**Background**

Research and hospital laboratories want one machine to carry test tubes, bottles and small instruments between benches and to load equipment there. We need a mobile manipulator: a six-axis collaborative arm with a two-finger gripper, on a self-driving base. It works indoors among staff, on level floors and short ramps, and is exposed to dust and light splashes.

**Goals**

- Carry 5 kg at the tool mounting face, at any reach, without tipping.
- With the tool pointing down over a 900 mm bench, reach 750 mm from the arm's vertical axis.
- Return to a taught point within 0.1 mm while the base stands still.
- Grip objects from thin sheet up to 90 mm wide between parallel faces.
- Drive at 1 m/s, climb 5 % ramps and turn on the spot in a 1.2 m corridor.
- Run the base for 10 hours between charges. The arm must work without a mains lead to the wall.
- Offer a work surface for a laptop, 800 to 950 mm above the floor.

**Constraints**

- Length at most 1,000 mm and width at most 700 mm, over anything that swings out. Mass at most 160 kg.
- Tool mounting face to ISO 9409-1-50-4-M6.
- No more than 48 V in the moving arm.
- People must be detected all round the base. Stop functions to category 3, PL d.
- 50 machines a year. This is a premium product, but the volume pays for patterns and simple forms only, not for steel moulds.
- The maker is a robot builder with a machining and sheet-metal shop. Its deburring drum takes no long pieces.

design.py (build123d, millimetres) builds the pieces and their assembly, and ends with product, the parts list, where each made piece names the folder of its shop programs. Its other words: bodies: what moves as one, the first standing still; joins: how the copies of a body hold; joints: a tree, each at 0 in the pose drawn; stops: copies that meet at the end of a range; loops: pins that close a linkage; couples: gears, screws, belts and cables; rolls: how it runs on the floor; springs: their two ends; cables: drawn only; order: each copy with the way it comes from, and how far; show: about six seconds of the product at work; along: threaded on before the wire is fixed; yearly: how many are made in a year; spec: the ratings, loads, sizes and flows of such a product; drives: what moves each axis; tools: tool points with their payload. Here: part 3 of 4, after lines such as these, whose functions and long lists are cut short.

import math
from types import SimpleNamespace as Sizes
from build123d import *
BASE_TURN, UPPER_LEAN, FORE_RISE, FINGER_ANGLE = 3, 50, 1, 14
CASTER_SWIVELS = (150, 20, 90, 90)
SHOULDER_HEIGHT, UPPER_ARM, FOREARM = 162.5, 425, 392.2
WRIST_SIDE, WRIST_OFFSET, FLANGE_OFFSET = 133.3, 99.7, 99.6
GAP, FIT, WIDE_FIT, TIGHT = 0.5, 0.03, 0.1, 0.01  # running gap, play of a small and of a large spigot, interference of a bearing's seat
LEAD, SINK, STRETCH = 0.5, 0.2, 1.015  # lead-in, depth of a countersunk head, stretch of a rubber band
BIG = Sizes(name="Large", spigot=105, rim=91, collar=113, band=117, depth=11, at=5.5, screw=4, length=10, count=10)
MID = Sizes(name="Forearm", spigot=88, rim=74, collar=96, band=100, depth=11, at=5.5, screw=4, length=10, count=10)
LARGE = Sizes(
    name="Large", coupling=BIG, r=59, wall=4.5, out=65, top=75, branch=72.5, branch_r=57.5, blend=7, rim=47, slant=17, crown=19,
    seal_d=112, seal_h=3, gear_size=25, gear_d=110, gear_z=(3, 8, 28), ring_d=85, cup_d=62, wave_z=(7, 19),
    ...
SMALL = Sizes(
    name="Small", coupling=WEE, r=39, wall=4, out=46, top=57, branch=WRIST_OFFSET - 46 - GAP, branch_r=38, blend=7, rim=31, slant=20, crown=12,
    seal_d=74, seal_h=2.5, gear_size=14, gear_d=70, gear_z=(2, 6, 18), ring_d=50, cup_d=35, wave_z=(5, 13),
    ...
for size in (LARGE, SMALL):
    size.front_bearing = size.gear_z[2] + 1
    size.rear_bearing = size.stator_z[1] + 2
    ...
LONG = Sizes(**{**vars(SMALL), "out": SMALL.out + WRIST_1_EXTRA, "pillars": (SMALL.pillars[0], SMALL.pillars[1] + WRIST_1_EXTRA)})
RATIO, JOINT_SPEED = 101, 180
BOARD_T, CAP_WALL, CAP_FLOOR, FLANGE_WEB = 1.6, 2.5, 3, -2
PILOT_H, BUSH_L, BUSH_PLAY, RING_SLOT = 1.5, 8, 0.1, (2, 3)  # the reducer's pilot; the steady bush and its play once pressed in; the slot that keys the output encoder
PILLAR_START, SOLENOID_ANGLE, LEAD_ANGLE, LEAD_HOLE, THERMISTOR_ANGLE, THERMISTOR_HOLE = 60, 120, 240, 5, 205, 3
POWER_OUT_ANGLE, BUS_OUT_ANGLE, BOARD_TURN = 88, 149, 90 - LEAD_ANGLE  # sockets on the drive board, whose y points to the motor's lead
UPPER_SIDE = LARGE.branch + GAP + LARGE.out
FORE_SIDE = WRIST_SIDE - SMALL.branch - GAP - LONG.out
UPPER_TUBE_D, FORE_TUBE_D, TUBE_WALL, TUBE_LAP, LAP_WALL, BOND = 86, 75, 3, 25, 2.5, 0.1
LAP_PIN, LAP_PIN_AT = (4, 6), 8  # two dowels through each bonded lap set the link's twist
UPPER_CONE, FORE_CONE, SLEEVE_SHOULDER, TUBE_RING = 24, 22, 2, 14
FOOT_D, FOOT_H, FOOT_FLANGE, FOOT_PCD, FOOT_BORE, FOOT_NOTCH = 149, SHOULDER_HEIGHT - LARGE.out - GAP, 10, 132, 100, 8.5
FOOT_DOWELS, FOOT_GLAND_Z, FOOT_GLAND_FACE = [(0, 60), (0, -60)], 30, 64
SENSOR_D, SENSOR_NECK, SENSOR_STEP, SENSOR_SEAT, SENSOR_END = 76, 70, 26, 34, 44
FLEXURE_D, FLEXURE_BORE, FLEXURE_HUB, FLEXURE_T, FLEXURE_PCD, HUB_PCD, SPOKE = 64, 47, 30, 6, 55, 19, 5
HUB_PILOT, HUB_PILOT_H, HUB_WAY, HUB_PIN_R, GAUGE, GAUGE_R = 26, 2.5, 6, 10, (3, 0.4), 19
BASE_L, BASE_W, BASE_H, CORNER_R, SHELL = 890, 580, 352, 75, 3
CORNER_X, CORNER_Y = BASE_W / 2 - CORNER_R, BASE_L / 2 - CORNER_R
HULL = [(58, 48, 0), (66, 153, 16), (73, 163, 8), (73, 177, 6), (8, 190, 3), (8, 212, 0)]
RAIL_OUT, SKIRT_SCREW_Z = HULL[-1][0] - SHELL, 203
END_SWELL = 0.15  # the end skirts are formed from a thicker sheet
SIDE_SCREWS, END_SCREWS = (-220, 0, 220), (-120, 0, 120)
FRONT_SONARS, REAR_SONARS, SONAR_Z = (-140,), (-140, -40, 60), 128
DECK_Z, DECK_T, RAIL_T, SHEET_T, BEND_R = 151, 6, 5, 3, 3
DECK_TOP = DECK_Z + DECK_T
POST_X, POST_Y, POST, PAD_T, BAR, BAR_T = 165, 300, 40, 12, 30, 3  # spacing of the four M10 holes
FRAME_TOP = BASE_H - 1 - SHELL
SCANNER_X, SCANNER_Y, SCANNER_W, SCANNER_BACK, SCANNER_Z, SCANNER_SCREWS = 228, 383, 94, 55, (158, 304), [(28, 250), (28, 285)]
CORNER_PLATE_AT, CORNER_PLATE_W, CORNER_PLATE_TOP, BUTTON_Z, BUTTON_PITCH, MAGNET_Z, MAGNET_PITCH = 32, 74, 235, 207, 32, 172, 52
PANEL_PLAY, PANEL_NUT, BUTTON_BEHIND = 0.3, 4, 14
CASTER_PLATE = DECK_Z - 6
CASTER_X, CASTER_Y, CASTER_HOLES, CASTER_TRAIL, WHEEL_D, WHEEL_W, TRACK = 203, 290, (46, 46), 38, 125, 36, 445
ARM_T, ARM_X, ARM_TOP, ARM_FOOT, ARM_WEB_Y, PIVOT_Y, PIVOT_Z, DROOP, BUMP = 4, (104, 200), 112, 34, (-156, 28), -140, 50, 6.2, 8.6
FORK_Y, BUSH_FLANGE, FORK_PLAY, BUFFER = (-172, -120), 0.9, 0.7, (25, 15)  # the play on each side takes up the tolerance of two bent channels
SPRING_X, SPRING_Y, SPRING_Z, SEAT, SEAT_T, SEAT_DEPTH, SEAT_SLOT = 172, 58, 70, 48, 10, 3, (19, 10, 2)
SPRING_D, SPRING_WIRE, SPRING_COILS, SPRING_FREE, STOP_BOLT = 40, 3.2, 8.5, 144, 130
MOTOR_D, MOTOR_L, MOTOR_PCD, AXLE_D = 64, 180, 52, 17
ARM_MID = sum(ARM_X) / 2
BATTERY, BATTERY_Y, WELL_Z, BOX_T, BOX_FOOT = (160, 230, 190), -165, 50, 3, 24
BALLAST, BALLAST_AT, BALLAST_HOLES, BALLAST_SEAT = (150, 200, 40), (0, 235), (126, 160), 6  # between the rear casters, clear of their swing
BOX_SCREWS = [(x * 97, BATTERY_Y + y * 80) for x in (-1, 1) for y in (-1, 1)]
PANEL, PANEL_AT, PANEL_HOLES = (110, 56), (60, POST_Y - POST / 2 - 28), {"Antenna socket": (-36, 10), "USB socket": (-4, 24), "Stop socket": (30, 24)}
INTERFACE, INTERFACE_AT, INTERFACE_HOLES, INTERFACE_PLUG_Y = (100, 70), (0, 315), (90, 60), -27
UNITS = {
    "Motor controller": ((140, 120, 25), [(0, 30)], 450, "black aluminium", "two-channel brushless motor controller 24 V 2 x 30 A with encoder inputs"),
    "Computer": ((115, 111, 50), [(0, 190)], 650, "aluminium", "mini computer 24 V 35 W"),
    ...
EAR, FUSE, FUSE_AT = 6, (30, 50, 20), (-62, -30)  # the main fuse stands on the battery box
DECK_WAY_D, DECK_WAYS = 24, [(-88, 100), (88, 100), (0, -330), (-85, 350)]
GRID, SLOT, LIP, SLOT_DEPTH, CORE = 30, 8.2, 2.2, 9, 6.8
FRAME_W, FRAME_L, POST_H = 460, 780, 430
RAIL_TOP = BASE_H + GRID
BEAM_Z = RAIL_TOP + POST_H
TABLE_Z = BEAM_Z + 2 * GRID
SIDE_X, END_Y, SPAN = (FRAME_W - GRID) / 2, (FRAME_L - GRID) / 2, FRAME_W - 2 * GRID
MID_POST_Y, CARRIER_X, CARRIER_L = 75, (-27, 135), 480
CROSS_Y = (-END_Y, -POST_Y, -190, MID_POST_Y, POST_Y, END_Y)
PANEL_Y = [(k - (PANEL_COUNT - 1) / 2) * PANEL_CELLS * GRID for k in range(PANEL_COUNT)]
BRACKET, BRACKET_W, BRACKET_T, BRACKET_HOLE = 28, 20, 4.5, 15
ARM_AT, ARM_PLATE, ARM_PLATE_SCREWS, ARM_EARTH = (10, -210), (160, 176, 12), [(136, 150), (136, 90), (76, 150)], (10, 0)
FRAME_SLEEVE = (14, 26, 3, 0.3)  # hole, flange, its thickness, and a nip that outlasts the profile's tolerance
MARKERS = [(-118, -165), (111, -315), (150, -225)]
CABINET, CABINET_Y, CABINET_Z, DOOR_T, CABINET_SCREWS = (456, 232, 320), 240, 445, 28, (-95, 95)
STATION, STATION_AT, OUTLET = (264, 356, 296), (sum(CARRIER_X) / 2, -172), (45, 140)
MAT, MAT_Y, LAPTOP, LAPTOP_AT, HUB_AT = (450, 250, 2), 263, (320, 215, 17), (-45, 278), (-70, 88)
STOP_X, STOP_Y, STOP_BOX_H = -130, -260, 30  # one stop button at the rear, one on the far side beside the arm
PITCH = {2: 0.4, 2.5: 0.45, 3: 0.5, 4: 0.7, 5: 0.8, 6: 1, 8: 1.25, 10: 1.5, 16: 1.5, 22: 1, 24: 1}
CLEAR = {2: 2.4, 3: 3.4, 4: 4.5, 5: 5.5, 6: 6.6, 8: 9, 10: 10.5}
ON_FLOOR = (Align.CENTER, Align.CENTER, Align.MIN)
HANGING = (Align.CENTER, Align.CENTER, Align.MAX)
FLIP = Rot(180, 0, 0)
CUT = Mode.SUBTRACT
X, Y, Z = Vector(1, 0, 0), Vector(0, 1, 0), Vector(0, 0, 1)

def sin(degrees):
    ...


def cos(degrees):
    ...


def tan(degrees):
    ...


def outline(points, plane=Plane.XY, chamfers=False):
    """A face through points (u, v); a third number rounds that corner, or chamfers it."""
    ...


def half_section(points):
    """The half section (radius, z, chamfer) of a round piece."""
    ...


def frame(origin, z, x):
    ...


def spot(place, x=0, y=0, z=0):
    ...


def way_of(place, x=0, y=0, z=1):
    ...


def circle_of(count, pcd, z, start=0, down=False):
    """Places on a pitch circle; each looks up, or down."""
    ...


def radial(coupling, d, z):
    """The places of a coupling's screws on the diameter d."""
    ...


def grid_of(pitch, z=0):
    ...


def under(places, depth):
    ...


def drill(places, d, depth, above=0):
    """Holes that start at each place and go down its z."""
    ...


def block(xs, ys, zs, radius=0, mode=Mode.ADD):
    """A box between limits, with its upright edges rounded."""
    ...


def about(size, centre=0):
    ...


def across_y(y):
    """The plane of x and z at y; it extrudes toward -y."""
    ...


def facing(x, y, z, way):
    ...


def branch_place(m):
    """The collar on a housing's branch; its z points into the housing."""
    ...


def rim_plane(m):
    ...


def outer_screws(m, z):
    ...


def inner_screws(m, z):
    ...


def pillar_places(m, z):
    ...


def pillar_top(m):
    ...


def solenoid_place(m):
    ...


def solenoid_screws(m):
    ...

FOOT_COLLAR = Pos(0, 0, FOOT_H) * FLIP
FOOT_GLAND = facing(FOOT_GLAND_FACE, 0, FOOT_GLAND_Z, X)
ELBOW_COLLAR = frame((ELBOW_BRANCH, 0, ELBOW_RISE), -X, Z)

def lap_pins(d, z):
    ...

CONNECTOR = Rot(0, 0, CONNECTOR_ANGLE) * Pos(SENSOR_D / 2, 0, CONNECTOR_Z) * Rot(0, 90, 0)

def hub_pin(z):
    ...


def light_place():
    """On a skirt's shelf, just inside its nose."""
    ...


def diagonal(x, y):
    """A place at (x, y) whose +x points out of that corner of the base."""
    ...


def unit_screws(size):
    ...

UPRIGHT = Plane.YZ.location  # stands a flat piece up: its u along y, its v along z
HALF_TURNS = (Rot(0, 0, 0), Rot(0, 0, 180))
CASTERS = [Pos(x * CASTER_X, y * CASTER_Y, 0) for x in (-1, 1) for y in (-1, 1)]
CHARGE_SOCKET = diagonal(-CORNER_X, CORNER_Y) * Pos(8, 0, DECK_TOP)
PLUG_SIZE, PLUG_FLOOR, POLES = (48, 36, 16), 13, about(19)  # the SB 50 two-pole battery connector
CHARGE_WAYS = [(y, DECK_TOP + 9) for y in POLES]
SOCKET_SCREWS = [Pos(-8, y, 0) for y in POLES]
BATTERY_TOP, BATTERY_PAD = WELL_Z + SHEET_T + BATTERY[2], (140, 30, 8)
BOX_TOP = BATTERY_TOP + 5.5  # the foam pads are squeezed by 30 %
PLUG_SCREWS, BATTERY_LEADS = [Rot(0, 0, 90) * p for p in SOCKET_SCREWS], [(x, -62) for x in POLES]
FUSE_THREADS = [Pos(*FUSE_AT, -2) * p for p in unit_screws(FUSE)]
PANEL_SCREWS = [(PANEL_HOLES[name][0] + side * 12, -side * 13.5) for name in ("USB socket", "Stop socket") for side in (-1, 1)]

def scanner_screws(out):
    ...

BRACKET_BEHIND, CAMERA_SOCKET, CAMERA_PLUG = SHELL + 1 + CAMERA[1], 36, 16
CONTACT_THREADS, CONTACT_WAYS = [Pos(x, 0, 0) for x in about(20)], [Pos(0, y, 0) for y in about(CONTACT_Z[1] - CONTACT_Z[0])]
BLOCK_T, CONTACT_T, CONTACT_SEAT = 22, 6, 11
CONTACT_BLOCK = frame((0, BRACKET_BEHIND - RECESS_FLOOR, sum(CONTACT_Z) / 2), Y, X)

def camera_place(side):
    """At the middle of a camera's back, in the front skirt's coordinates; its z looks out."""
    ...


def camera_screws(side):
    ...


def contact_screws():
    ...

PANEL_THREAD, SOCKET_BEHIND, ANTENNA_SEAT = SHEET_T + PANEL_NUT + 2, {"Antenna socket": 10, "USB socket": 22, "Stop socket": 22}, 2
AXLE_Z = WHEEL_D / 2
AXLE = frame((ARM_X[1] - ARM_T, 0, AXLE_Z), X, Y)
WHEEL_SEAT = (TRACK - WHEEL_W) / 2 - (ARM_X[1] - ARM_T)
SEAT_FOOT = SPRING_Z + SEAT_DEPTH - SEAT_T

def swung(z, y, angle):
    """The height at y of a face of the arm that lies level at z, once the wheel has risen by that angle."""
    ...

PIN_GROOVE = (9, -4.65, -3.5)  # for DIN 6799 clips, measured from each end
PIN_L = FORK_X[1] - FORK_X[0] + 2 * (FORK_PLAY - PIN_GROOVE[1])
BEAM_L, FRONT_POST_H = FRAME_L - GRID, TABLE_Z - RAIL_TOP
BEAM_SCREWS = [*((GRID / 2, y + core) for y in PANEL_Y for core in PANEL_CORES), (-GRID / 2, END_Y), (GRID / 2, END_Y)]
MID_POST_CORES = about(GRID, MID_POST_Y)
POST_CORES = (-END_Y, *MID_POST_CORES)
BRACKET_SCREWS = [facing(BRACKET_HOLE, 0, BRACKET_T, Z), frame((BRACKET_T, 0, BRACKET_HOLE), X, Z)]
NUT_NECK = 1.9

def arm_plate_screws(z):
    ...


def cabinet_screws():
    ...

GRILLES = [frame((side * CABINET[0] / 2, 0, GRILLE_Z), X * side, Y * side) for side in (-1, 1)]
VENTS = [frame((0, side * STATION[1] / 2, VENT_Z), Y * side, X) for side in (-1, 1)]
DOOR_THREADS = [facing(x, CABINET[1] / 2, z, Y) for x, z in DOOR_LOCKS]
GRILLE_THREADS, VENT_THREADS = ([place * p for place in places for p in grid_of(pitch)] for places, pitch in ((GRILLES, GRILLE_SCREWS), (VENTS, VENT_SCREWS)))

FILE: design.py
def make_stop_box():
    with BuildPart() as part:
        block(about(64), about(56), (0, STOP_BOX_H), 6)
        block(about(100), about(20, -GRID / 2), (0, BRACKET_T), 4)
        drill([Pos(x, -GRID / 2, BRACKET_T) for x in about(82)], CLEAR[6], BRACKET_T)
    return part.part


def make_stop_button():
    with BuildPart() as part:
        revolve(outline([(0, 0), (12, 0), (12, 12), (20, 12), (20, 24, 8), (0, 24)], Plane.XZ), Axis.Z)
    return part.part


# ================================================================ standard parts
HEADS = {"ISO4762": {2: 3.8, 3: 5.5, 4: 7, 5: 8.5, 6: 10, 8: 13, 10: 16}, "ISO7380": {3: 5.7, 4: 7.6, 5: 9.5, 6: 10.5}}
KEYS = {2: 1.5, 3: 2.5, 4: 3, 5: 4, 6: 5, 8: 6, 10: 8}


def make_screw(standard, d, length):
    r, tip = d / 2, [(0, -length), (d / 2, -length, d / 10)]
    if standard == "ISO10642":
        top, points = 0, [(r, -0.62 * d), (1.12 * d, 0), (0, 0)]
    elif standard == "ISO7380":
        top, head = 0.55 * d, HEADS[standard][d] / 2
        points = [(r, 0), (head, 0), (head, 0.08 * d), (0.9 * head, 0.22 * d), (0.45 * head, top), (0, top)]
    else:
        top, head = d, HEADS[standard][d] / 2
        points = [(r, 0), (head, 0), (head, top, d / 10), (0, top)]
    with BuildPart() as part:
        revolve(half_section([*tip, *points]), Axis.Z)
        with BuildSketch(Plane.XY.offset(top)):
            RegularPolygon(KEYS[d] / 2 * (1 if standard == "ISO4762" else 0.8), 6, major_radius=False)
        extrude(amount=-d * (0.55 if standard == "ISO4762" else 0.35), mode=CUT)
    return part.part


def make_stop_bolt():
    with BuildPart() as part:
        with BuildSketch():
            RegularPolygon(6.5, 6, major_radius=False)
        extrude(amount=5.3)
        Cylinder(4, STOP_BOLT, align=HANGING)
    return part.part


def make_dowel(d, length, lead=0.3):
    with BuildPart() as part:
        revolve(half_section([(0, 0), (d / 2, 0, lead), (d / 2, length, lead), (0, length)]), Axis.Z)
    return part.part


def make_stop_nut():
    with BuildPart() as part:
        with BuildSketch():
            RegularPolygon(6.5, 6, major_radius=False)
        extrude(amount=6.8)
        Cylinder(6, 9.2, align=ON_FLOOR)
        drill([Pos(0, 0, 9.2)], 8, 9.2)
    return part.part


# ================================================================ list of pieces
BLACK, GREY, SHELL_GREY, BLUE, STEEL_BLACK = "#2b2b2d anodised", "#8b8d8f paint", "#686a6e plastic", "#a3bfdc plastic", "black paint"
PIECES = {}


def made(material, finish, *names):
    for name in names:
        PIECES[name] = {"folder": name.lower().replace(" ", "_"), "material": material, "finish": finish}


def bought(name, sold_as, grams=None, finish="steel", **more):
    PIECES[name] = {"bought": sold_as, "finish": finish, **({"grams": grams} if grams else {}), **more}


def threads(places, d, depth, male=False):
    return [{"male": male, "d": d, "pitch": PITCH[d], "from": list(p.position), "to": list((p * Pos(0, 0, -depth)).position)} for p in places]


def bought_pillar(length, stud=5):
    bought(f"Pillar {length}", f"hex standoff M3 x {length}, male and female", length / 5, "brass", material="brass C360", threads=threads([Pos()], 3, stud, True) + threads([Pos(0, 0, length)], 3, 7))


for m in (LARGE, SMALL):
    n = m.name
    made("aluminium A356", GREY, f"{n} housing")
    made("PA12", BLUE, f"{n} cap")
    made("foam", "black rubber", f"{n} gasket")
    made("rubber EPDM", "black rubber", f"{n} band")
    made("aluminium 7075-T6", "#6d6b62 anodised", f"{n} output flange")
    made("aluminium 6061-T6", "aluminium", f"{n} motor can", f"{n} bearing plate")
    made("alloy steel 42CrMo4", "steel", f"{n} rotor shaft")
    made("stainless steel 304", "stainless steel", f"{n} output tube", f"{n} brake star")
    made("FR4", "green", f"{n} drive board")
    reducer = f"hollow strain wave reducer size {m.gear_size}, {RATIO}:1, high-torque type, {m.gear_torque} N m on average, with crossed roller output bearing"
    motor = f"frameless brushless motor 48 V, {m.stator[0]} x {m.rotor_z[1] - m.rotor_z[0]}, {m.motor_torque} N m lasting, with thermistor"
    bought(f"{n} lip seal", f"thin-section rotary lip seal {m.coupling.spigot} x {m.seal_d} x {m.seal_h}, NBR", m.seal_d / 50, "black rubber", material="rubber NBR")
    bought(f"{n} flexspline", reducer, m.grams[0])
    bought(f"{n} circular spline", reducer, m.grams[1], threads=threads(inner_screws(m, m.gear_z[0]), m.screw, m.screw * 2 + 1))
    bought(f"{n} wave generator", reducer, m.grams[2])
    bought(f"{n} stator", motor, m.grams[3], "copper")
    bought(f"{n} rotor", motor, m.grams[4], "blackened steel")
    bought(f"{n} bearing inner ring", f"BEARING {m.bearing}")
    bought(f"{n} bearing outer ring", f"BEARING {m.bearing}")
    bought(f"{n} brake solenoid", "pull solenoid 48 V 3 W with sprung brake pin", m.solenoid[0] ** 2 / 11, "zinc steel")
    bought(f"{n} tolerance ring", f"tolerance ring {m.shaft_end} x {m.shaft_end + 1}", m.shaft_end / 40, "blackened steel")
    bought(f"{n} motor encoder", f"reflective encoder disc {m.encoder_d} with index, on hub", m.encoder_d / 2, "aluminium")
    bought(f"{n} output encoder", f"absolute encoder magnet ring {m.tube[0] + 12} on a keyed push-on hub", m.tube[0] / 2, "dark grey plastic")
    bought(f"{n} steady bush", f"oil-filled plain bearing {m.tube[0]} x {m.bush_d} x {BUSH_L}", m.bush_d / 5, "bronze", material="sintered bronze")
for length in (*LARGE.pillars, *LONG.pillars, SMALL.pillars[1], 10):
    bought_pillar(length)
made("aluminium A356", GREY, "Wrist housing", "Elbow")
made("rubber EPDM", "black rubber", "Forearm band", "Upper tube ring", "Forearm tube ring")
made("aluminium 6061-T6", "aluminium", "Foot", "Upper tube end", "Forearm tube end", "Wrist sleeve", "Upper tube", "Forearm tube", "Sensor housing")
made("aluminium 7075-T6", "aluminium", "Sensor flexure", "Tool flange")
made("PA12", "#303032 plastic", "Flange guard", "Corner cover")
bought("Strain gauge", "silicon shear gauge, half bridge 500 ohm", 0.02, "orange plastic")
bought("Tool module", "six-channel force-torque bridge amplifier and tool I/O module, 48 V to 24 V 2 A", 18, "green plastic")
bought("Tool connector", "M8 panel connector, 8 pins, with cap", 6, "nickel", threads=threads([Pos()], 8, 6, True))
bought("Cable gland", "GLAND M16", finish="black plastic")

made("aluminium 6061-T6", BLACK, "Gripper neck", "Gripper front", "Gripper back", "Inner link", "Outer link", "Finger plate", "Fingertip", "Arm plate")
made("case-hardening steel 16MnCr5", "steel", "Gear shaft")
bought("Gripper socket", "M8 panel connector, 4 pins", 5, "nickel", threads=threads([Pos()], 8, 6, True) + threads([Pos(0, 0, 8)], 8, 6, True))
bought("Gripper plug", "moulded M8 cable plug, 4 pins", 8, "black plastic", threads=threads([Pos(0, 0, 8)], 8, 6))
made("silicone", "light grey rubber", "Finger pad")
bought("Servo case", "geared servo 24 V 1181:1, 11 N m, with absolute encoder", 85, "black aluminium")
bought("Servo pinion", "geared servo 24 V 1181:1, 11 N m, with absolute encoder", 15)
bought("Cross pin", "hardened dowel pin 3 m6 x 14, ISO 8734", 0.8)
bought("Gear bush", "plain bearing 8 x 10 x 5", 1.2, "bronze", material="sintered bronze")

made("ABS", SHELL_GREY, "Top cover", "Side skirt", "Front skirt", "Rear skirt")
made("mild steel S235", STEEL_BLACK, "Chassis deck", "Battery well", "Chassis post", "Top pad", "Long bar", "Cross bar", "Side skirt rail", "End skirt rail",
     "Corner plate", "Switch plate", "Connector panel", "Scanner bracket", "Camera bracket", "Left swing arm", "Right swing arm", "Spring seat", "Pivot fork", "Ballast")
made("aluminium 5052-H32", "aluminium", "Battery box")
made("hardened shaft steel", "steel", "Pivot pin")
made("spring steel", "blackened steel", "Wheel spring")
made("ABS", "black plastic", "Contact block")
made("brass C260", "nickel", "Charging contact")
made("FR4", "green", "Interface board")
bought("Side light", "LED light strip 24 V 8 W with diffuser, 680 long", 70, "#5580ff plastic")
bought("End light", "LED light strip 24 V 4 W with diffuser, 370 long", 40, "#5580ff plastic")
bought("Magnet", "MAGNET 8x3")
bought("Battery", "lithium NMC battery 24 V 60 Ah, 80 A, with protection board and thermistor", 12200, "dark blue plastic")
bought("Main fuse", "bolt-down fuse 80 A, 58 V DC, in a covered holder", 50, "black plastic")
bought("Battery plug", "two-pole battery plug SB 50, 80 A on 10 mm2 leads", 60, "blue plastic")
bought("Charging socket", "two-pole charging socket 24 V 50 A", 60, "brown plastic")
bought("Scanner body", "safety laser scanner 24 V 8 W, 270 degrees", 1000, "yellow paint", threads=threads(scanner_screws(SCANNER_W / 2), 5, 9))
bought("Scanner window", "safety laser scanner 24 V 8 W, 270 degrees", 200, "#1c1c20 plastic")
bought("Depth camera", "USB depth camera 5 V 2 W", 72, "#18181a plastic", threads=threads([Pos(u, 0, 0) * FLIP for u in about(45)], 3, 4))
bought("Camera plug", "moulded USB-C cable plug", 4, "black plastic")
bought("Sonar", "ultrasonic sensor 5 V", 15, "black plastic")
bought("Power button", "lit push button 22 mm, 24 V, blue", 30, "blue plastic", threads=threads([Pos()], 22, PANEL_THREAD, True))
bought("Reset button", "lit push button 22 mm, 24 V, yellow", 30, "yellow plastic", threads=threads([Pos()], 22, PANEL_THREAD, True))
bought("Disconnect switch", "battery disconnect switch 100 A", 150, "red plastic", threads=threads([Pos()], 22, PANEL_THREAD, True))
bought("Antenna", "folding dual-band antenna", 20, "black plastic", threads=threads([Pos()], 6, 7, True))
bought("Antenna socket", "coaxial bulkhead socket", 8, "brass", threads=threads([Pos()], 10, PANEL_THREAD, True) + threads([Pos(0, 0, ANTENNA_SEAT)], 6, 9))
bought("USB socket", "USB panel socket", 15, "black plastic", threads=threads([Pos()], 24, PANEL_THREAD, True))
bought("Stop socket", "ten-pin panel socket for the stop circuit", 25, "black plastic", threads=threads([Pos()], 24, PANEL_THREAD, True))
for name, (_, _, grams, finish, sold_as) in UNITS.items():
    bought(name, sold_as, grams, finish)
GEARMOTOR = "brushless motor 24 V 220 W with planetary gearbox 20:1, 11 N m at the shaft, with encoder and brake"
bought("Gearmotor case", GEARMOTOR, 3300, "black paint", threads=threads(circle_of(4, MOTOR_PCD, 0, 45), 5, 10))
bought("Gearmotor shaft", GEARMOTOR, 130, threads=threads([Pos(0, 0, WHEEL_SEAT + WHEEL_W - 6.5)], 6, 16))
bought("Drive hub", "polyurethane drive wheel 125 x 36, bore 17 with keyway", 950, "cast iron")
bought("Drive tyre", "polyurethane drive wheel 125 x 36, bore 17 with keyway", 190, "dark grey rubber")
bought("Wheel washer", "shaft end washer 6.6 x 26 x 2", 8, "zinc steel")
bought("Pivot bush", "flanged plain bearing 12 x 14 x 8", 4, "bronze", material="sintered bronze")
bought("Clip", "DIN6799 9")
bought("Stop bolt", f"ISO4017 M8x{STOP_BOLT}")
bought("Spring washer", "wide washer 8.4 x 32 x 3", 18, "zinc steel")
bought("Bump buffer", f"rubber buffer {BUFFER[0]} x {BUFFER[1]} with an M6 stud", 16, "black rubber", threads=threads([Pos(0, 0, 10)], 6, 10, True))
bought("Stop nut", "ISO7040 M8")
for name, grams, finish in (("Caster plate", 230, "zinc steel"), ("Caster fork", 420, "zinc steel"), ("Caster wheel", 330, "#77787a plastic")):
    bought(name, "swivel caster 125, ball bearings, 120 kg", grams, finish)

made("aluminium 6063-T6", BLACK, "Side rail", "Cross rail", "Base rail", "Carrier rail", "Left post", "Right post", "Middle post", "Left beam", "Right beam", "End beam", "Deck panel")
made("rubber NBR", "#4d7048 rubber", "Mat")
made("foam", "black rubber", "Battery pad")
made("free-cutting steel 11SMnPb30", "zinc steel", "Frame sleeve")
bought("Corner bracket", "die-cast corner bracket 28 x 28 for 30 mm profile", 16, "black paint")
bought("Slot nut", "hammer nut M6 for an 8 mm slot", 3, "zinc steel", threads=threads([Pos(0, 0, NUT_NECK)], 6, NUT_NECK + 4))
bought("Earth lock washer", "serrated lock washer for an M6 earth screw", 1, "zinc steel")
bought("Earth lug", "ring terminal M6 for a 2.5 mm2 earth wire", 2, "nickel")
bought("Marker post", "tracking marker 16 mm on an M6 post", 6, "black plastic", threads=threads([Pos()], 6, 7, True))
bought("Marker ball", "tracking marker 16 mm on an M6 post", 2, "light grey plastic")
CONTROL_BOX, POWER_STATION = "robot control box 230 V, 48 V 12 A out, with computer, safety board and filter fan", "portable power station 1500 Wh, 230 V 1800 W, with protection board and thermistor"
bought("Control cabinet", CONTROL_BOX, 10000, "#85878a paint", threads=threads(GRILLE_THREADS, 4, 10) + threads(DOOR_THREADS, 6, 12))
bought("Cabinet door", "door of the robot control box", 1800, "#5c5d60 paint")
bought("Filter grille", "filter grille 150 x 150 with mat", 100, "#6f7174 plastic")
bought("Power station", POWER_STATION, 15800, "#343436 plastic", threads=threads(VENT_THREADS, 4, 10))
bought("Station vent", "vent cover of the power station", 100, "#d0733c plastic")
bought("Laptop", "laptop 20 V 65 W", 2000, "#5a5a5c paint")
bought("USB hub", "USB hub with RS-485 adapter and a 24 V 3.5 A outlet for the gripper", 120, "aluminium")
bought("Power strip", "power strip 230 V 10 A with fuse", 200, "white plastic")
bought("Mains plug", "mains plug 230 V 10 A with earth", 30, "white plastic")
bought("Stop box", "emergency stop button in a box, two channels 24 V", 140, "yellow plastic")
bought("Stop button", "emergency stop button in a box, two channels 24 V", 30, "red plastic")

# ================================================================ places, joins and order of assembly
PLACES, BODIES, JOINS, ORDER = {}, {"chassis": []}, [], []
JOINTS, COUPLES, LOOPS, DRIVES, STOPS, SPRINGS, CABLES = [], [], [], [], [], [], []
SCREW_NAMES = {"ISO4762": "Cap screw", "ISO7380": "Button screw", "ISO10642": "Countersunk screw"}


def put(piece, place, body="chassis"):
    """Places one copy and gives its name."""
    PLACES.setdefault(piece, []).append(place)
    BODIES.setdefault(body, []).append(name := f"{piece}-{len(PLACES[piece])}")
    return name


def step(steps, names, way=Z, travel=100, then=None, **more):
    """They leave their place that way, then, if something stands there, by a second move."""
    steps.append({"put": list(names), **({"path": [list(Vector(way) * travel), list(then)]} if then else {"from": list(way), "travel": travel}), **more})


def fit(steps, piece, place, way=Z, travel=100, body="chassis", on=None, by=None, then=None):
    """Places one copy, brings it in from that way, and joins it to others."""
    step(steps, [name := put(piece, place, body)], way, travel, then)
    JOINS.extend([name, other, by] for other in ([on] if isinstance(on, str) else on or []))
    return name


def fasten(steps, standard, d, length, places, body="chassis", then=None, travel=None, locked=False):
    """Screws, each down its own axis; those that are parallel share a step."""
    bought(piece := f"{SCREW_NAMES[standard]} M{d}x{length}" + ", thread lock" * locked, f"{standard} M{d}x{length}")
    ways = {}
    for place in places:
        ways.setdefault(tuple(round(v, 5) for v in way_of(place)), []).append(put(piece, place, body))
    for way, names in ways.items():
        step(steps, names, way, travel or (65 if then else length + 2), then)
    return [name for names in ways.values() for name in names]


def dowel(steps, d, length, place, way, body="chassis", on=None, by="press"):
    bought(piece := f"Dowel {d}x{length}", f"ISO2338 {d}x{length}")
    return fit(steps, piece, place, way, length + 10, body, on, by)


def grommet(steps, hole, place, wall, body="chassis"):
    bought(piece := f"Grommet {hole}", f"rubber grommet for a {hole} mm hole", hole / 10, "black rubber", material="rubber EPDM")
    fit(steps, piece, place, way_of(place), 20, body, wall, "press")


def panel_mount(piece, d, place, behind, then=None):
    """From the front, with its nut from behind."""
    bought(nut := f"Panel nut {d}", f"lock nut M{d} for a panel part", d / 8, "nickel", threads=threads([Pos(0, 0, PANEL_NUT)], d, PANEL_NUT))
    fit(ORDER, piece, place, way_of(place), 50)
    fit(ORDER, nut, place * Pos(0, 0, -SHEET_T - PANEL_NUT), -way_of(place), behind + 0.5, then=then)


def bring(steps, name, group, way, travel):
    """A group that was built aside."""
    steps.append({"group": name, "steps": group})
    step(steps, [f"@{name}"], way, travel)


def hinge(name, on, moves, place, **more):
    JOINTS.append({"name": name, "type": "hinge", "on": on, "moves": moves, "at": list(place.position), "axis": list(way_of(place)), **more})


def cable(d, finish, points, body="chassis"):
    """A cable through points, or (body, point); its corners are bent as widely as they allow, up to eight diameters."""
    points = [p if isinstance(p, tuple) and len(p) == 2 else (body, p) for p in points]
    at = [Vector(p) for _, p in points]
    ways = [(b - a).normalized() for a, b in zip(at, at[1:])]
    needs = [0, *(tan(a.get_angle(b) / 2) for a, b in zip(ways, ways[1:])), 0]
    allowed = [((b - a).length - 0.4) / max(u + v, 1e-6) for a, b, u, v in zip(at, at[1:], needs, needs[1:])]
    through = [[points[0][0], list(at[0]), list(ways[0])]]
    for k in range(1, len(at) - 1):
        leg = needs[k] * min(8 * d, allowed[k - 1], allowed[k])
        through += [[points[k][0], list(at[k] + way * side * leg), list(way)] for side, way in ((-1, ways[k - 1]), (1, ways[k]))[: 2 if leg > 0.2 else 1]]
    CABLES.append({"d": d, "finish": finish, "through": [*through, [points[-1][0], list(at[-1]), list(ways[-1])]]})


# ---------------------------------------------------------------- chassis, MIG welded
deck = fit(ORDER, "Chassis deck", Pos(0, 0, DECK_Z))
FRONT = Pos(0, -CORNER_Y, 0)
fit(ORDER, "Battery well", Pos(0, BATTERY_Y, WELL_Z), -Z, on=deck, by="weld")
camera_bracket = fit(ORDER, "Camera bracket", FRONT, -Z, on=deck, by="weld")
for x in (0, -2 * ARM_MID):
    fit(ORDER, "Pivot fork", Pos(x, 0, 0), -Z, on=deck, by="weld")
posts, pads = {}, {}
for x, y in ((x, y) for x in (-1, 1) for y in (-1, 1)):
    posts[x, y] = fit(ORDER, "Chassis post", Pos(x * POST_X, y * POST_Y, DECK_TOP), on=deck, by="weld")
    pads[x, y] = fit(ORDER, "Top pad", Pos(x * POST_X, y * POST_Y, BASE_H - PAD_T), on=posts[x, y], by="weld")
for side in (-1, 1):
    fit(ORDER, "Long bar", frame((side * (POST_X + 15), 0, FRAME_TOP), -Z, Y * -side), on=[pads[side, -1], pads[side, 1]], by="weld")
    cross_bar = fit(ORDER, "Cross bar", frame((0, side * (POST_Y + 15), FRAME_TOP), -Z, X * side), on=[pads[-1, side], pads[1, side]], by="weld")
PANEL_TOP = Pos(*PANEL_AT, FRAME_TOP)

fit(ORDER, "Connector panel", PANEL_TOP * Pos(0, 0, -SHEET_T), on=cross_bar, by="weld")
SIDES = [turn * Rot(0, 0, -90) * Pos(0, -CORNER_X, 0) for turn in HALF_TURNS]
ENDS = [turn * FRONT for turn in HALF_TURNS]
SCANNERS = [diagonal(side * SCANNER_X, side * SCANNER_Y) for side in (-1, 1)]
CORNERS = [diagonal(side * CORNER_X, -side * CORNER_Y) for side in (1, -1)]
corner_plates = []
for side, end, scanner, corner, piece in zip(SIDES, ENDS, SCANNERS, CORNERS, ("Corner plate", "Switch plate")):
    fit(ORDER, "Side skirt rail", side * across_y(RAIL_T - RAIL_OUT).location, on=deck, by="weld")
    fit(ORDER, "End skirt rail", end * across_y(RAIL_T - RAIL_OUT).location, on=deck, by="weld")
    fit(ORDER, "Scanner bracket", scanner, on=deck, by="weld")
    corner_plates.append(fit(ORDER, piece, corner * Pos(-CORNER_PLATE_AT - SHEET_T, 0, 0) * UPRIGHT, on=deck, by="weld"))

# ---------------------------------------------------------------- casters and drive units
BALLAST_PLACE = Pos(*BALLAST_AT, DECK_Z)
fit(ORDER, "Ballast", BALLAST_PLACE, -Z)
fasten(ORDER, "ISO4762", 6, 12, [BALLAST_PLACE * p * FLIP for p in grid_of(BALLAST_HOLES, -BALLAST_SEAT)], travel=50, locked=True)
WHEELS = []
for k, (caster, swivel) in enumerate(zip(CASTERS, CASTER_SWIVELS), 1):
    fork = caster * Rot(0, 0, swivel)
    axle = fork * facing(CASTER_TRAIL, 0, AXLE_Z, Y)
    step(ORDER, [put("Caster plate", caster), put("Caster fork", fork, f"fork {k}"), wheel := put("Caster wheel", axle, f"caster wheel {k}")], -Z)
    for p in grid_of(CASTER_HOLES, CASTER_PLATE):
        fasten(ORDER, "ISO4762", 6, 12, [caster * p * FLIP], then=Vector(p.position.X, p.position.Y, 0) * 2, travel=12.3, locked=True)
    hinge(f"swivel {k}", "chassis", f"fork {k}", fork * Pos(0, 0, DECK_Z - 12))
    hinge(f"caster {k}", f"fork {k}", f"caster wheel {k}", axle)
    if swivel == 90:
        WHEELS.append([f"caster {k}", wheel])
for sign, side in ((1, "left"), (-1, "right")):
    arm, wheel, group, out = f"{side} swing arm", f"{side} wheel", [], X * sign
    axle, post = frame((sign * AXLE.position.X, 0, AXLE_Z), out, Y), Pos(sign * SPRING_X, SPRING_Y, 0)
    swing_arm = fit(group, f"{side.title()} swing arm", Pos(), body=arm)
    seat = fit(group, "Spring seat", post * Pos(0, 0, SEAT_FOOT), Y, 60, arm, swing_arm, "weld")
    for x, way in zip(ARM_X, (out, -out)):
        fit(group, "Pivot bush", facing(sign * x, PIVOT_Y, PIVOT_Z, way), -way, 20, arm, swing_arm, "press")
    step(group, motor := [put("Gearmotor case", axle, arm), put("Gearmotor shaft", axle, wheel)], -out, 160)
    fasten(group, "ISO7380", 5, 12, [axle * p for p in circle_of(4, MOTOR_PCD, ARM_T, 45)], arm, locked=True)
    step(group, [put("Drive hub", axle * Pos(0, 0, WHEEL_SEAT), wheel), tread := put("Drive tyre", axle * Pos(0, 0, WHEEL_SEAT), wheel)], out, 50)
    fit(group, "Wheel washer", axle * Pos(0, 0, WHEEL_SEAT + WHEEL_W - 6), out, 20, wheel)
    fasten(group, "ISO7380", 6, 16, [axle * Pos(0, 0, WHEEL_SEAT + WHEEL_W - 4)], wheel, locked=True)
    fit(ORDER, "Stop bolt", post * Pos(0, 0, DECK_TOP), Z, STOP_BOLT + 5, then=(Z - out * 0.6) * 220)
    fit(ORDER, "Spring washer", post * Pos(0, 0, DECK_Z - 3), -Z, STOP_BOLT)
    fit(ORDER, "Stop nut", post * Pos(0, 0, DECK_Z - 3) * FLIP, -Z, STOP_BOLT)
    buffer = fit(ORDER, "Bump buffer", Pos(sign * ARM_MID, 0, DECK_Z), -Z, 30)
    spring = fit(ORDER, "Wheel spring", post * Pos(0, 0, SPRING_Z), -Z, STOP_BOLT)
    bring(ORDER, f"{side} drive", group, -Z, STOP_BOLT)
    pin = facing(sign * ARM_MID, PIVOT_Y, PIVOT_Z, X)
    fit(ORDER, "Pivot pin", pin, out, 125)
    for end in (-1, 1):
        fit(ORDER, "Clip", frame(spot(pin, z=end * (PIN_L / 2 + PIN_GROOVE[1] + 0.025)), X * end, Z), -Z, 25)
    nut = fit(ORDER, "Stop nut", post * Pos(0, 0, swung(SEAT_FOOT, SPRING_Y + 4.3, -DROOP)) * FLIP, -Z, 30)
    hinge(f"{side} suspension", "chassis", arm, pin, range=[-DROOP, BUMP])
    hinge(wheel, arm, wheel, facing(*spot(axle), X))
    STOPS += [{"joint": f"{side} suspension", "at": at, "between": pair} for at, pair in ((-DROOP, [seat, nut]), (BUMP, [swing_arm, buffer]))]
    SPRINGS.append({"copy": spring, "from": ["chassis", list(spot(post, z=DECK_Z))], "to": [arm, list(spot(post, z=SPRING_Z))]})
    DRIVES.append({"joint": wheel, "by": motor, "rated": 11, "peak": 30, "speed": 1008, "brake": True})  # 1.1 m/s
    WHEELS.append([wheel, tread])

# ---------------------------------------------------------------- electrics of the base
for way in DECK_WAYS:
    grommet(ORDER, DECK_WAY_D, Pos(*way, DECK_TOP), deck)
for way in CHARGE_WAYS:
    grommet(ORDER, 10, CORNERS[1] * facing(-CORNER_PLATE_AT, *way, X), corner_plates[1])
for way in CONTACT_WAYS:
    grommet(ORDER, 10, FRONT * CONTACT_BLOCK * way * Pos(0, 0, SHEET_T), camera_bracket)
fit(ORDER, "Battery", Pos(0, BATTERY_Y, WELL_Z + SHEET_T), Z, 300)
group = []
battery_box = fit(group, "Battery box", Pos(0, BATTERY_Y, DECK_TOP))
for y in about(160, BATTERY_Y):
    fit(group, "Battery pad", Pos(0, y, BOX_TOP - BATTERY_PAD[2]), -Z, 20, on=battery_box, by="glue")
PLUG = Pos(0, BATTERY_Y, BOX_TOP + BOX_T)
for way in BATTERY_LEADS:
    grommet(group, 10, PLUG * Pos(*way, 0), battery_box)
fit(group, "Main fuse", PLUG * Pos(*FUSE_AT), Z, 20)
fasten(group, "ISO4762", 4, 6, [PLUG * p for p in under(FUSE_THREADS, -2)], locked=True)
bring(ORDER, "battery box", group, Z, 200)
fasten(ORDER, "ISO4762", 5, 8, [Pos(*at, DECK_TOP + BOX_T) for at in BOX_SCREWS], locked=True)
for piece, place in (("Battery plug", PLUG * Rot(0, 0, 90)), ("Charging socket", CHARGE_SOCKET)):
    fit(ORDER, piece, place, Z, 120)
    fasten(ORDER, "ISO7380", 3, 16, [place * p for p in under(SOCKET_SCREWS, -PLUG_FLOOR)])
for name, (size, places, *_) in UNITS.items():
    for at in places:
        aside = X * math.copysign(200, at[0]) if abs(at[0]) > 100 or name == "Computer" else -Y * 200 if name == "Charge relay" else None
        fit(ORDER, name, Pos(*at, DECK_TOP), Z, 57 if aside else 200, then=aside)
        fasten(ORDER, "ISO4762", 4, 6, [Pos(*at, DECK_TOP) * p for p in unit_screws(size)], then=aside, locked=True)
for p in grid_of(INTERFACE_HOLES, DECK_TOP):
    fit(ORDER, "Pillar 10", Pos(*INTERFACE_AT) * p, Z, 65, then=Y * 200)
fit(ORDER, "Interface board", Pos(*INTERFACE_AT, DECK_TOP + 10), Z, 65, then=Y * 200)
fasten(ORDER, "ISO7380", 3, 6, [Pos(*INTERFACE_AT) * p for p in grid_of(INTERFACE_HOLES, DECK_TOP + 10 + BOARD_T)], then=Y * 200)
for scanner in SCANNERS:
    step(ORDER, [put("Scanner body", scanner), put("Scanner window", scanner)], way_of(scanner, 1, 0, 0), 110)
    fasten(ORDER, "ISO7380", 5, 10, [scanner * p for p in scanner_screws(SCANNER_W / 2 + SHEET_T)], locked=True)
for side in (-1, 1):
    camera = fit(ORDER, "Depth camera", FRONT * camera_place(side), way_of(camera_place(side)), 40)
    fasten(ORDER, "ISO7380", 3, 6, [FRONT * p for p in under(camera_screws(side), -SHEET_T)])
    fit(ORDER, "Camera plug", FRONT * camera_place(side) * Pos(CAMERA_SOCKET, 0, 0), -way_of(camera_place(side)), 20, on=camera, by="press")
group, CONTACTS = [], [FRONT * CONTACT_BLOCK * way for way in CONTACT_WAYS]
contact_block = fit(group, "Contact block", FRONT * CONTACT_BLOCK)
for place in under(CONTACTS, BLOCK_T + CONTACT_T):
    fit(group, "Charging contact", place, -Y, 30, on=contact_block, by="glue")
fasten(group, "ISO7380", 5, 16, under(CONTACTS, CONTACT_SEAT), travel=30)
bring(ORDER, "docking contacts", group, -Y, 60)
fasten(ORDER, "ISO7380", 4, 12, [FRONT * p for p in contact_screws()])
for piece, k, u in (("Reset button", 0, -BUTTON_PITCH / 2), ("Power button", 0, BUTTON_PITCH / 2), ("Disconnect switch", 1, 0)):
    panel_mount(piece, 22, CORNERS[k] * facing(-CORNER_PLATE_AT, u, BUTTON_Z, X), BUTTON_BEHIND)
for piece, (x, d) in PANEL_HOLES.items():
    panel_mount(piece, d, PANEL_TOP * Pos(x, 0, 0), 50, X * 300)
fasten(ORDER, "ISO7380", 3, 6, [PANEL_TOP * Pos(*at) for at in PANEL_SCREWS])

# ---------------------------------------------------------------- skirts and covers
for piece, place, screws, light, shift, sonars in [*(("Side skirt", side, SIDE_SCREWS, "Side light", -22, ()) for side in SIDES),
                                                  ("Front skirt", ENDS[0], END_SCREWS, "End light", 22, FRONT_SONARS), ("Rear skirt", ENDS[1], END_SCREWS, "End light", 22, REAR_SONARS)]:
    out, (swell, glue) = way_of(place, 0, -1, 0), (0, 0) if piece == "Side skirt" else (END_SWELL, 0.05)
    shell = fit(ORDER, piece, place, out, 100)
    fasten(ORDER, "ISO7380", 5, 8, [place * facing(x, -HULL[-1][0] - swell, SKIRT_SCREW_Z, -Y) for x in screws])
    fit(ORDER, light, place * Pos(shift, 0, 0) * light_place() * Pos(0, 0, swell + glue), Z, 20, on=shell, by="glue")
    for x in sonars:
        fit(ORDER, "Sonar", place * facing(x, -65.05 - swell, SONAR_Z, -Y), out, 40, on=shell, by="glue")
for k, corner in enumerate(CORNERS):
    group, out = [], way_of(corner, 1, 0, 0)
    cover = fit(group, "Corner cover", corner)
    for y in about(MAGNET_PITCH):
        magnet = fit(group, "Magnet", corner * facing(-CORNER_PLATE_AT, y, MAGNET_Z, X), -out, 10, on=cover, by="glue")
        JOINS.append([magnet, corner_plates[k], "magnet"])
    bring(ORDER, f"corner {k + 1}", group, out, 100)
fit(ORDER, "Top cover", Pos(), Z, 160, on=["Long bar-1", "Long bar-2", "Cross bar-1", "Cross bar-2"], by="rests")
fit(ORDER, "Antenna", PANEL_TOP * Pos(PANEL_HOLES["Antenna socket"][0], 0, ANTENNA_SEAT), Z, 30)


# ---------------------------------------------------------------- frame
def slot_nuts(steps, places):
    """Under each place on a profile's face, whose x runs along the slot."""
    for place in places:
        way = way_of(place)
        step(steps, [put("Slot nut", place * Pos(0, 0, -LIP))], way, 10, turn={"at": list(place.position), "axis": list(way), "angle": 90})


def bracket(at, first, second, crossing=False, steps=ORDER):
    """In the corner at that point, with a leg each way; the second leg may cross its slot."""
    place = frame(at, second, first)
    slot_nuts(steps, [place * frame((BRACKET_HOLE, 0, 0), Z, X), place * frame((0, 0, BRACKET_HOLE), X, Y if crossing else Z)])
    fit(steps, "Corner bracket", place, (first + second).normalized(), 10)
    for p, aside in zip(BRACKET_SCREWS, (first, second)):
        fasten(steps, "ISO7380", 6, 12, [place * p], then=first.cross(second) * 40 + aside * 5, travel=30, locked=True)


def earth_lug(place):
    fit(ORDER, "Earth lock washer", place, Z, 20)
    fit(ORDER, "Earth lug", place * Pos(0, 0, 1), Z, 20)
    fasten(ORDER, "ISO4762", 6, 10, [place * Pos(0, 0, 2)])


def core_screws(steps, places, cells=1):
    fasten(steps, "ISO4762", 8, cells * GRID + 5, under(places, SLOT_DEPTH))


RAIL_Z, group = BASE_H + GRID / 2, []
fit(group, "Side rail", frame((-SIDE_X, 0, RAIL_Z), Y, -Z))
fit(group, "Cross rail", frame((0, -END_Y, RAIL_Z), X, Y), X, 40)
fit(group, "Side rail", frame((SIDE_X, 0, RAIL_Z), Y, Z), X, 40)
for side in (-1, 1):  # the posts' screws stand where the front rail's would
    bracket((side * SPAN / 2, GRID / 2 - END_Y, RAIL_Z), Y, X * -side, steps=group)
for y in CROSS_Y[1:]:
    fit(group, "Base rail" if abs(y) == POST_Y else "Cross rail", frame((0, y, RAIL_Z), X, Y), Z, 40)
core_screws(group, [facing(side * FRAME_W / 2, y, RAIL_Z, X * side) for side in (-1, 1) for y in CROSS_Y[1:]])
for side, piece in ((-1, "Left post"), (1, "Right post")):
    fit(group, piece, Pos(side * SIDE_X, -END_Y, RAIL_TOP + FRONT_POST_H / 2), Z, 40)
    fit(group, "Middle post", frame((side * SIDE_X, MID_POST_Y, RAIL_TOP + POST_H / 2), Z, Y), Z, 40)
core_screws(group, [facing(side * SIDE_X, y, BASE_H, -Z) for side in (-1, 1) for y in POST_CORES])
bring(ORDER, "lower frame", group, Z, 50)
for place in grid_of((2 * POST_X, 2 * POST_Y), RAIL_TOP):
    fit(ORDER, "Frame sleeve", place, Z, 40)
fasten(ORDER, "ISO4762", 10, 45, grid_of((2 * POST_X, 2 * POST_Y), RAIL_TOP + FRAME_SLEEVE[2]))
for x in CARRIER_X:
    fit(ORDER, "Carrier rail", frame((x, (CARRIER_L - FRAME_L) / 2, RAIL_TOP + GRID / 2), Y, X), Z, 40)
    for y in (-END_Y, MID_POST_Y):
        bracket((x - GRID / 2, y, RAIL_TOP), -X, Z, crossing=True)
for side in (-1, 1):
    bracket((side * SIDE_X, GRID / 2 - END_Y, RAIL_TOP), Y, Z)
    bracket((side * SPAN / 2, -END_Y, RAIL_TOP), X * -side, Z)
    for way in (-1, 1):
        bracket((side * SIDE_X, MID_POST_Y + way * GRID, RAIL_TOP), Y * way, Z)

EARTH_AT = Pos(-180, END_Y, RAIL_TOP)
slot_nuts(ORDER, [EARTH_AT])
earth_lug(EARTH_AT)
CABINET_AT = Pos(0, CABINET_Y, CABINET_Z)
slot_nuts(ORDER, under([CABINET_AT * p for p in cabinet_screws()], BRACKET_T))
fit(ORDER, "Control cabinet", CABINET_AT, Z, 450)
fasten(ORDER, "ISO4762", 6, 12, [CABINET_AT * p for p in cabinet_screws()])
fit(ORDER, "Cabinet door", CABINET_AT * Pos(0, CABINET[1] / 2, 0), Y, 40)
fasten(ORDER, "ISO7380", 6, 30, under([CABINET_AT * p for p in DOOR_THREADS], 7 - DOOR_T), travel=50)
for place in GRILLES:
    fit(ORDER, "Filter grille", CABINET_AT * place, way_of(place), 30)
fasten(ORDER, "ISO7380", 4, 10, under([CABINET_AT * p for p in GRILLE_THREADS], -3), travel=25)
STATION_FOOT = Pos(*STATION_AT, RAIL_TOP + GRID)
group = []
station = fit(group, "Power station", STATION_FOOT)
for place in VENTS:
    fit(group, "Station vent", STATION_FOOT * place, way_of(place), 20)
fasten(group, "ISO7380", 4, 10, under([STATION_FOOT * p for p in VENT_THREADS], -2), travel=20)
bring(ORDER, "power station", group, Z, 480)
JOINS += [[station, f"Carrier rail-{k}", "rests"] for k in (1, 2)]
for x, way in zip(CARRIER_X, (Y, -Y)):  # stops that keep it from sliding when the base brakes
    place = frame(Vector(x, STATION_AT[1], RAIL_TOP + GRID) + way * (STATION[1] / 2 + GAP), Z, way)
    slot_nuts(ORDER, [place * Pos(BRACKET_HOLE, 0, 0)])
    fit(ORDER, "Corner bracket", place, Z, 10)
    fasten(ORDER, "ISO7380", 6, 12, [place * BRACKET_SCREWS[0]], travel=30, locked=True)
SOCKET = STATION_FOOT * frame((3 - STATION[0] / 2, *OUTLET), -X, Y)
fit(ORDER, "Mains plug", SOCKET, -X, 30, on=station, by="press")  # held by the socket's spring contacts
STRIP = Pos(-160, CROSS_Y[2], RAIL_TOP)
fit(ORDER, "Power strip", STRIP, Z, 50, on="Cross rail-2", by="rests")

group, BEAM_MID = [], BEAM_Z + GRID
fit(group, "Left beam", frame((-SIDE_X, GRID / 2, BEAM_MID), Y, Z))
for y in PANEL_Y:
    fit(group, "Deck panel", frame((0, y, TABLE_Z - GRID / 2), X, Y), X, 40)
fit(group, "End beam", frame((0, END_Y, BEAM_MID), X, Z), X, 40)
fit(group, "Right beam", frame((SIDE_X, GRID / 2, BEAM_MID), Y, Z), X, 40)
core_screws(group, [facing(side * FRAME_W / 2, y, BEAM_MID + z, X * side) for side in (-1, 1) for z, y in BEAM_SCREWS])
bring(ORDER, "table", group, Z, 80)
core_screws(ORDER, [Pos(side * SIDE_X, y, TABLE_Z) for side in (-1, 1) for y in MID_POST_CORES], 2)
fit(ORDER, "End beam", frame((0, -END_Y, BEAM_MID), X, Z), Z, 80)
for side in (-1, 1):
    core_screws(ORDER, [facing(side * SIDE_X, -FRAME_L / 2, BEAM_MID - GRID / 2, -Y), facing(side * FRAME_W / 2, -END_Y, BEAM_MID + GRID / 2, X * side)])
    bracket((side * SIDE_X, GRID / 2 - END_Y, BEAM_Z), Y, -Z)
    bracket((side * SPAN / 2, -END_Y, BEAM_Z), X * -side, -Z)
    bracket((side * SIDE_X, MID_POST_Y - GRID, BEAM_Z), -Y, -Z)
SIDE_STOP, REAR_STOP = frame((FRAME_W / 2, STOP_Y, BEAM_Z), X, -Y), frame((STOP_X, FRAME_L / 2, BEAM_Z), Y, X)
for place in (SIDE_STOP, REAR_STOP):
    screws = [place * Pos(x, -GRID / 2, BRACKET_T) for x in about(82)]
    slot_nuts(ORDER, under(screws, BRACKET_T))
    step(ORDER, [put("Stop box", place), put("Stop button", place * Pos(0, 0, STOP_BOX_H))], way_of(place), 30)
    fasten(ORDER, "ISO4762", 6, 12, screws)
PLATE_AT = Pos(*ARM_AT, TABLE_Z)
slot_nuts(ORDER, [PLATE_AT * p for p in arm_plate_screws(0)])
arm_plate = fit(ORDER, "Arm plate", PLATE_AT, Z, 30)
fasten(ORDER, "ISO4762", 6, 12, [PLATE_AT * p for p in arm_plate_screws(BRACKET_T)], locked=True)
ARM_EARTH_AT = PLATE_AT * Pos(*ARM_EARTH, ARM_PLATE[2])  # inside the arm's foot
earth_lug(ARM_EARTH_AT)
for at in MARKERS:
    slot_nuts(ORDER, [Pos(*at, TABLE_Z)])
    step(ORDER, [put("Marker post", Pos(*at, TABLE_Z)), put("Marker ball", Pos(*at, TABLE_Z))], Z, 20)
mat = fit(ORDER, "Mat", Pos(0, MAT_Y, TABLE_Z), Z, 20, on=["Deck panel-5", "Deck panel-6"], by="rests")
fit(ORDER, "Laptop", Pos(*LAPTOP_AT, TABLE_Z + MAT[2]), Z, 30, on=mat, by="rests")
HUB = Pos(*HUB_AT, TABLE_Z) * Rot(0, 0, -14)
fit(ORDER, "USB hub", HUB, Z, 30, on="Deck panel-4", by="rests")

# ---------------------------------------------------------------- arm
FOOT = PLATE_AT * Pos(0, 0, ARM_PLATE[2])
ACROSS, BACK = Vector(cos(BASE_TURN), sin(BASE_TURN), 0), Vector(-sin(BASE_TURN), cos(BASE_TURN), 0)
UP_ARM, DOWN_ARM = BACK * sin(UPPER_LEAN) + Z * cos(UPPER_LEAN), Z * sin(FORE_RISE) - BACK * cos(FORE_RISE)
SHOULDER = spot(FOOT, z=SHOULDER_HEIGHT)
ELBOW = SHOULDER + UP_ARM * UPPER_ARM
WRIST = ELBOW + DOWN_ARM * FOREARM
HAND = WRIST - ACROSS * WRIST_SIDE - BACK * WRIST_OFFSET


def module(name, m, crossing, up, branch, link, output, clock, housing=None):
    """One joint, built aside: its housing belongs to link, and its output flange, clocked to that way, to output."""
    place, n, steps, spins = frame(crossing - up * m.out, up, branch), m.name, [], f"{name} rotor"
    turned = frame(place.position, up, clock)

    def below(piece, body=link, on=None, by=None, at=place):
        return fit(steps, f"{n} {piece}", at, -up, m.board_z + 20, body, on, by)

    def above(piece, body=link, on=None, by=None, at=place):
        return fit(steps, piece, at, up, m.out + m.top - m.can_top + 10, body, on, by)

    def bearing(z):
        step(steps, rings := [put(f"{n} bearing inner ring", place * Pos(0, 0, z), spins), put(f"{n} bearing outer ring", place * Pos(0, 0, z), link)], -up, m.board_z)
        return rings

    shell = fit(steps, housing or f"{n} housing", place, body=link)
    can = below("motor can")
    windings = below("stator", on=can, by="glue")
    rear = bearing(m.rear_bearing)
    shaft = below("rotor shaft", spins)
    magnets = below("rotor", spins, shaft, "glue")
    front = bearing(m.front_bearing)
    carrier = below("bearing plate")
    JOINS.extend([[rear[0], shaft, "press"], [front[0], shaft, "press"], [rear[1], can, "press"], [front[1], carrier, "press"], [carrier, can, "press"]])
    gear = [put(f"{n} wave generator", place, spins), put(f"{n} flexspline", place, link), put(f"{n} circular spline", turned, output)]
    step(steps, gear, -up, 40)
    JOINS.append([gear[0], shaft, "press"])
    fasten(steps, "ISO4762", m.screw, m.outer_screw, [place * p for p in outer_screws(m, m.gear_z[1])], link, locked=True)
    below("lip seal", on=shell, by="press")
    flange = below("output flange", output, at=turned)
    fasten(steps, "ISO4762", m.screw, m.inner_screw, [turned * p for p in inner_screws(m, FLANGE_WEB)], output, locked=True)
    above(f"{n} steady bush", spins, shaft, "press")
    tube = below("output tube", output, flange, "glue", turned * Pos(0, 0, FLANGE_WEB))
    above(f"{n} brake solenoid", at=place * solenoid_place(m))
    fasten(steps, "ISO4762", m.solenoid_screw, 6, [place * solenoid_place(m) * p for p in under(solenoid_screws(m), -2)], link, locked=True)
    for p in pillar_places(m, m.can_top):
        above(f"Pillar {m.pillars[0]}", at=place * p)
    above(f"{n} brake star", spins, above(f"{n} tolerance ring", spins, shaft, "press"), "press", place * Pos(0, 0, m.star_z))
    above(f"{n} motor encoder", spins, shaft, "glue")
    above(f"{n} drive board", at=place * Pos(0, 0, m.board_z) * Rot(0, 0, -BOARD_TURN))
    above(f"{n} output encoder", output, tube, "press", turned)
    for p in pillar_places(m, m.board_z + BOARD_T):
        above(f"Pillar {m.pillars[1]}", at=place * p)
    hinge(spins, link, spins, place * Pos(0, 0, m.rotor_z[0]))
    housing_moves = name in ("base", "shoulder")  # the circular spline turns with the rotor; a housing that rides on it turns against it
    COUPLES.append({"follows": spins, "drive": name, "ratio": -RATIO if housing_moves else RATIO, "between": [gear[0], gear[1 if housing_moves else 2]], "unit": True})
    DRIVES.append({"joint": name, "by": [windings, magnets], "rated": m.rated, "peak": m.peak, "speed": JOINT_SPEED, "brake": True})
    coil, rise = place * solenoid_place(m), ((m.lead_r, m.stator_z[1]), (m.lead_r, m.can_top + 1), (m.plug_r, m.board_z - 7), (m.plug_r, m.board_z))
    for d, finish, angle in ((3.5, "blue rubber", LEAD_ANGLE), (1.5, "white rubber", THERMISTOR_ANGLE)):  # plugged, like the brake, before the board goes down on its pillars
        cable(d, finish, [spot(place * Rot(0, 0, angle), r, 0, z) for r, z in rise], link)
    cable(1.5, "red rubber", [spot(coil, m.solenoid[0] / 2 - 1, 0, m.solenoid[2] - 1), spot(coil, m.plug_r - m.pin_r, 0, m.pillars[0])], link)
    return Sizes(name=name, m=m, place=place, turned=turned, up=up, steps=steps, link=link, output=output, shell=shell, branch=place * branch_place(m))


def couple(c, place, body):
    """Screws a collar to the spigot in it, and stretches the band over the heads."""
    for p in radial(c, c.collar - 2 * SINK, c.at):
        behind = body == "wrist 1" and way_of(place * p).dot(BACK) > 0.9
        fasten(ORDER, "ISO10642", c.screw, c.length, [place * p], body, Z * 250 if behind else None, 35 if body == "wrist 1" and not behind else None, locked=True)
    ORDER.append({"put": [put(f"{c.name} band", place, body)], "in_place": "opened"})


def bond(steps, piece, place, cone, tube, tube_d, body, ring=None):
    """An end goes into its tube up to the shoulder, and is pinned while the glue is wet; a ring is stretched over the pins."""
    end = fit(steps, piece, place, -way_of(place), 40, body, tube, "glue")
    for pin in lap_pins(tube_d - 0.2, cone + LAP_PIN_AT):
        dowel(steps, *LAP_PIN, place * pin * FLIP, way_of(place * pin), body, [tube, end])
    if ring:
        steps.append({"put": [name := put(ring, place * Pos(0, 0, cone), body)], "in_place": "opened"})
        JOINS.append([name, tube, "glue"])


def close(joint):
    """Gasket and cap go on once the joint's cables are plugged."""
    m, shift = joint.m, Pos(0, 0, joint.m.out - (LARGE if joint.m is LARGE else SMALL).out)
    fit(ORDER, f"{m.name} gasket", joint.place * rim_plane(m).location, joint.up, 50, joint.link, joint.shell, "glue")
    fit(ORDER, f"{m.name} cap", joint.place * shift, joint.up, 50, joint.link)
    fasten(ORDER, "ISO7380", 3, 8, [joint.place * p for p in pillar_places(m, pillar_top(m) + CAP_FLOOR)], joint.link, Z * 250 if joint is J5 else None)


def mount_by_output(joint, collar_place):
    bring(ORDER, joint.name, joint.steps, joint.up, 30)
    couple(joint.m.coupling, collar_place, joint.output)
    close(joint)


def mount_by_branch(joint):
    bring(ORDER, joint.name, joint.steps, way_of(joint.branch), 30)
    couple(joint.m.coupling, joint.branch, joint.link)
    close(joint)


J1 = module("base", LARGE, SHOULDER, Z, -ACROSS, "shoulder", "chassis", X)
J2 = module("shoulder", LARGE, SHOULDER - ACROSS * UPPER_SIDE, -ACROSS, UP_ARM, "upper arm", "shoulder", Z)
J3 = module("elbow", LARGE, ELBOW - ACROSS * UPPER_SIDE, -ACROSS, -UP_ARM, "upper arm", "forearm", DOWN_ARM)
J4 = module("wrist 1", LONG, WRIST - ACROSS * FORE_SIDE, ACROSS, -DOWN_ARM, "forearm", "wrist 1", BACK, "Wrist housing")
J5 = module("wrist 2", SMALL, WRIST - ACROSS * WRIST_SIDE, BACK, ACROSS, "wrist 1", "wrist 2", Z)
J6 = module("wrist 3", SMALL, HAND, Z, BACK, "wrist 2", "hand", ACROSS)
FOLD = 90 - UPPER_LEAN + FORE_RISE  # between upper arm and forearm. The elbow's drive has 360 degrees each way; the range ends where the links meet
hinge("base", "chassis", "shoulder", J1.place, range=[-360, 360])
hinge("shoulder", "shoulder", "upper arm", J2.place, range=[-360, 360])
hinge("elbow", "upper arm", "forearm", J3.place, range=[15 - FOLD, 345 - FOLD])
for joint in (J4, J5, J6):
    hinge(joint.name, joint.link, joint.output, joint.place, range=[-360, 360])

for x, y in FOOT_DOWELS:
    dowel(ORDER, 8, 20, PLATE_AT * Pos(x, y, 0), Z, on=arm_plate)
fit(ORDER, "Foot", FOOT, Z, 30)
fasten(ORDER, "ISO4762", 8, 20, [FOOT * p for p in circle_of(4, FOOT_PCD, FOOT_FLANGE, 45)])
fit(ORDER, "Cable gland", FOOT * FOOT_GLAND, X, 30)
mount_by_output(J1, FOOT * FOOT_COLLAR)
mount_by_output(J2, J1.branch)

group, lower, upper = [], J2.branch * FLIP, J3.branch * FLIP
tube = fit(group, "Upper tube", lower * Pos(0, 0, UPPER_CONE), body="upper arm")
for end in (lower, upper):
    bond(group, "Upper tube end", end, UPPER_CONE, tube, UPPER_TUBE_D, "upper arm", "Upper tube ring")
bring(ORDER, "upper tube", group, UP_ARM, 30)
couple(BIG, J2.branch, "upper arm")
mount_by_branch(J3)
ELBOW_AT = frame(ELBOW - ACROSS * LARGE.branch, ACROSS, DOWN_ARM)
fit(ORDER, "Elbow", ELBOW_AT, ACROSS, 30, "forearm")
couple(BIG, ELBOW_AT, "forearm")
group, lower = [], ELBOW_AT * ELBOW_COLLAR * FLIP
tube = fit(group, "Forearm tube", lower * Pos(0, 0, FORE_CONE), body="forearm")
bond(group, "Forearm tube end", lower, FORE_CONE, tube, FORE_TUBE_D, "forearm", "Forearm tube ring")
bond(group, "Wrist sleeve", J4.branch * FLIP, SLEEVE_SHOULDER, tube, FORE_TUBE_D, "forearm")
bring(ORDER, "forearm tube", group, DOWN_ARM, 30)
couple(MID, ELBOW_AT * ELBOW_COLLAR, "forearm")
for joint in (J4, J5, J6):
    mount_by_branch(joint)

group, SENSOR = [], frame(HAND - Z * (SMALL.out + GAP), -Z, ACROSS)
sensor = fit(group, "Sensor housing", SENSOR, body="hand")
fit(group, "Tool module", SENSOR * Pos(0, 0, SENSOR_STEP + 1), Z, 40, "hand", sensor, "glue")
fit(group, "Tool connector", SENSOR * CONNECTOR, way_of(SENSOR * CONNECTOR), 15, "hand")
sprung = []
flexure = fit(sprung, "Sensor flexure", SENSOR * Pos(0, 0, SENSOR_SEAT), body="hand")
SPOKES = [SENSOR * p for p in circle_of(3, 2 * GAUGE_R, SENSOR_SEAT)]
for spoke in SPOKES:
    for place in (Pos(0, 0, FLEXURE_T), frame((0, -SPOKE / 2, FLEXURE_T / 2), -Y, X)):
        fit(sprung, "Strain gauge", spoke * place, -Z, 10, "hand", flexure, "glue")
dowel(sprung, 4, 10, SENSOR * hub_pin(SENSOR_END - HUB_PILOT_H - 5), -Z, "hand", flexure)
bring(group, "flexure", sprung, -Z, 20)
fasten(group, "ISO4762", 3, 12, [SENSOR * p for p in circle_of(6, FLEXURE_PCD, SENSOR_SEAT + FLEXURE_T, 30)], "hand")
tool_flange = fit(group, "Tool flange", SENSOR * Pos(0, 0, SENSOR_END), -Z, 20, "hand")
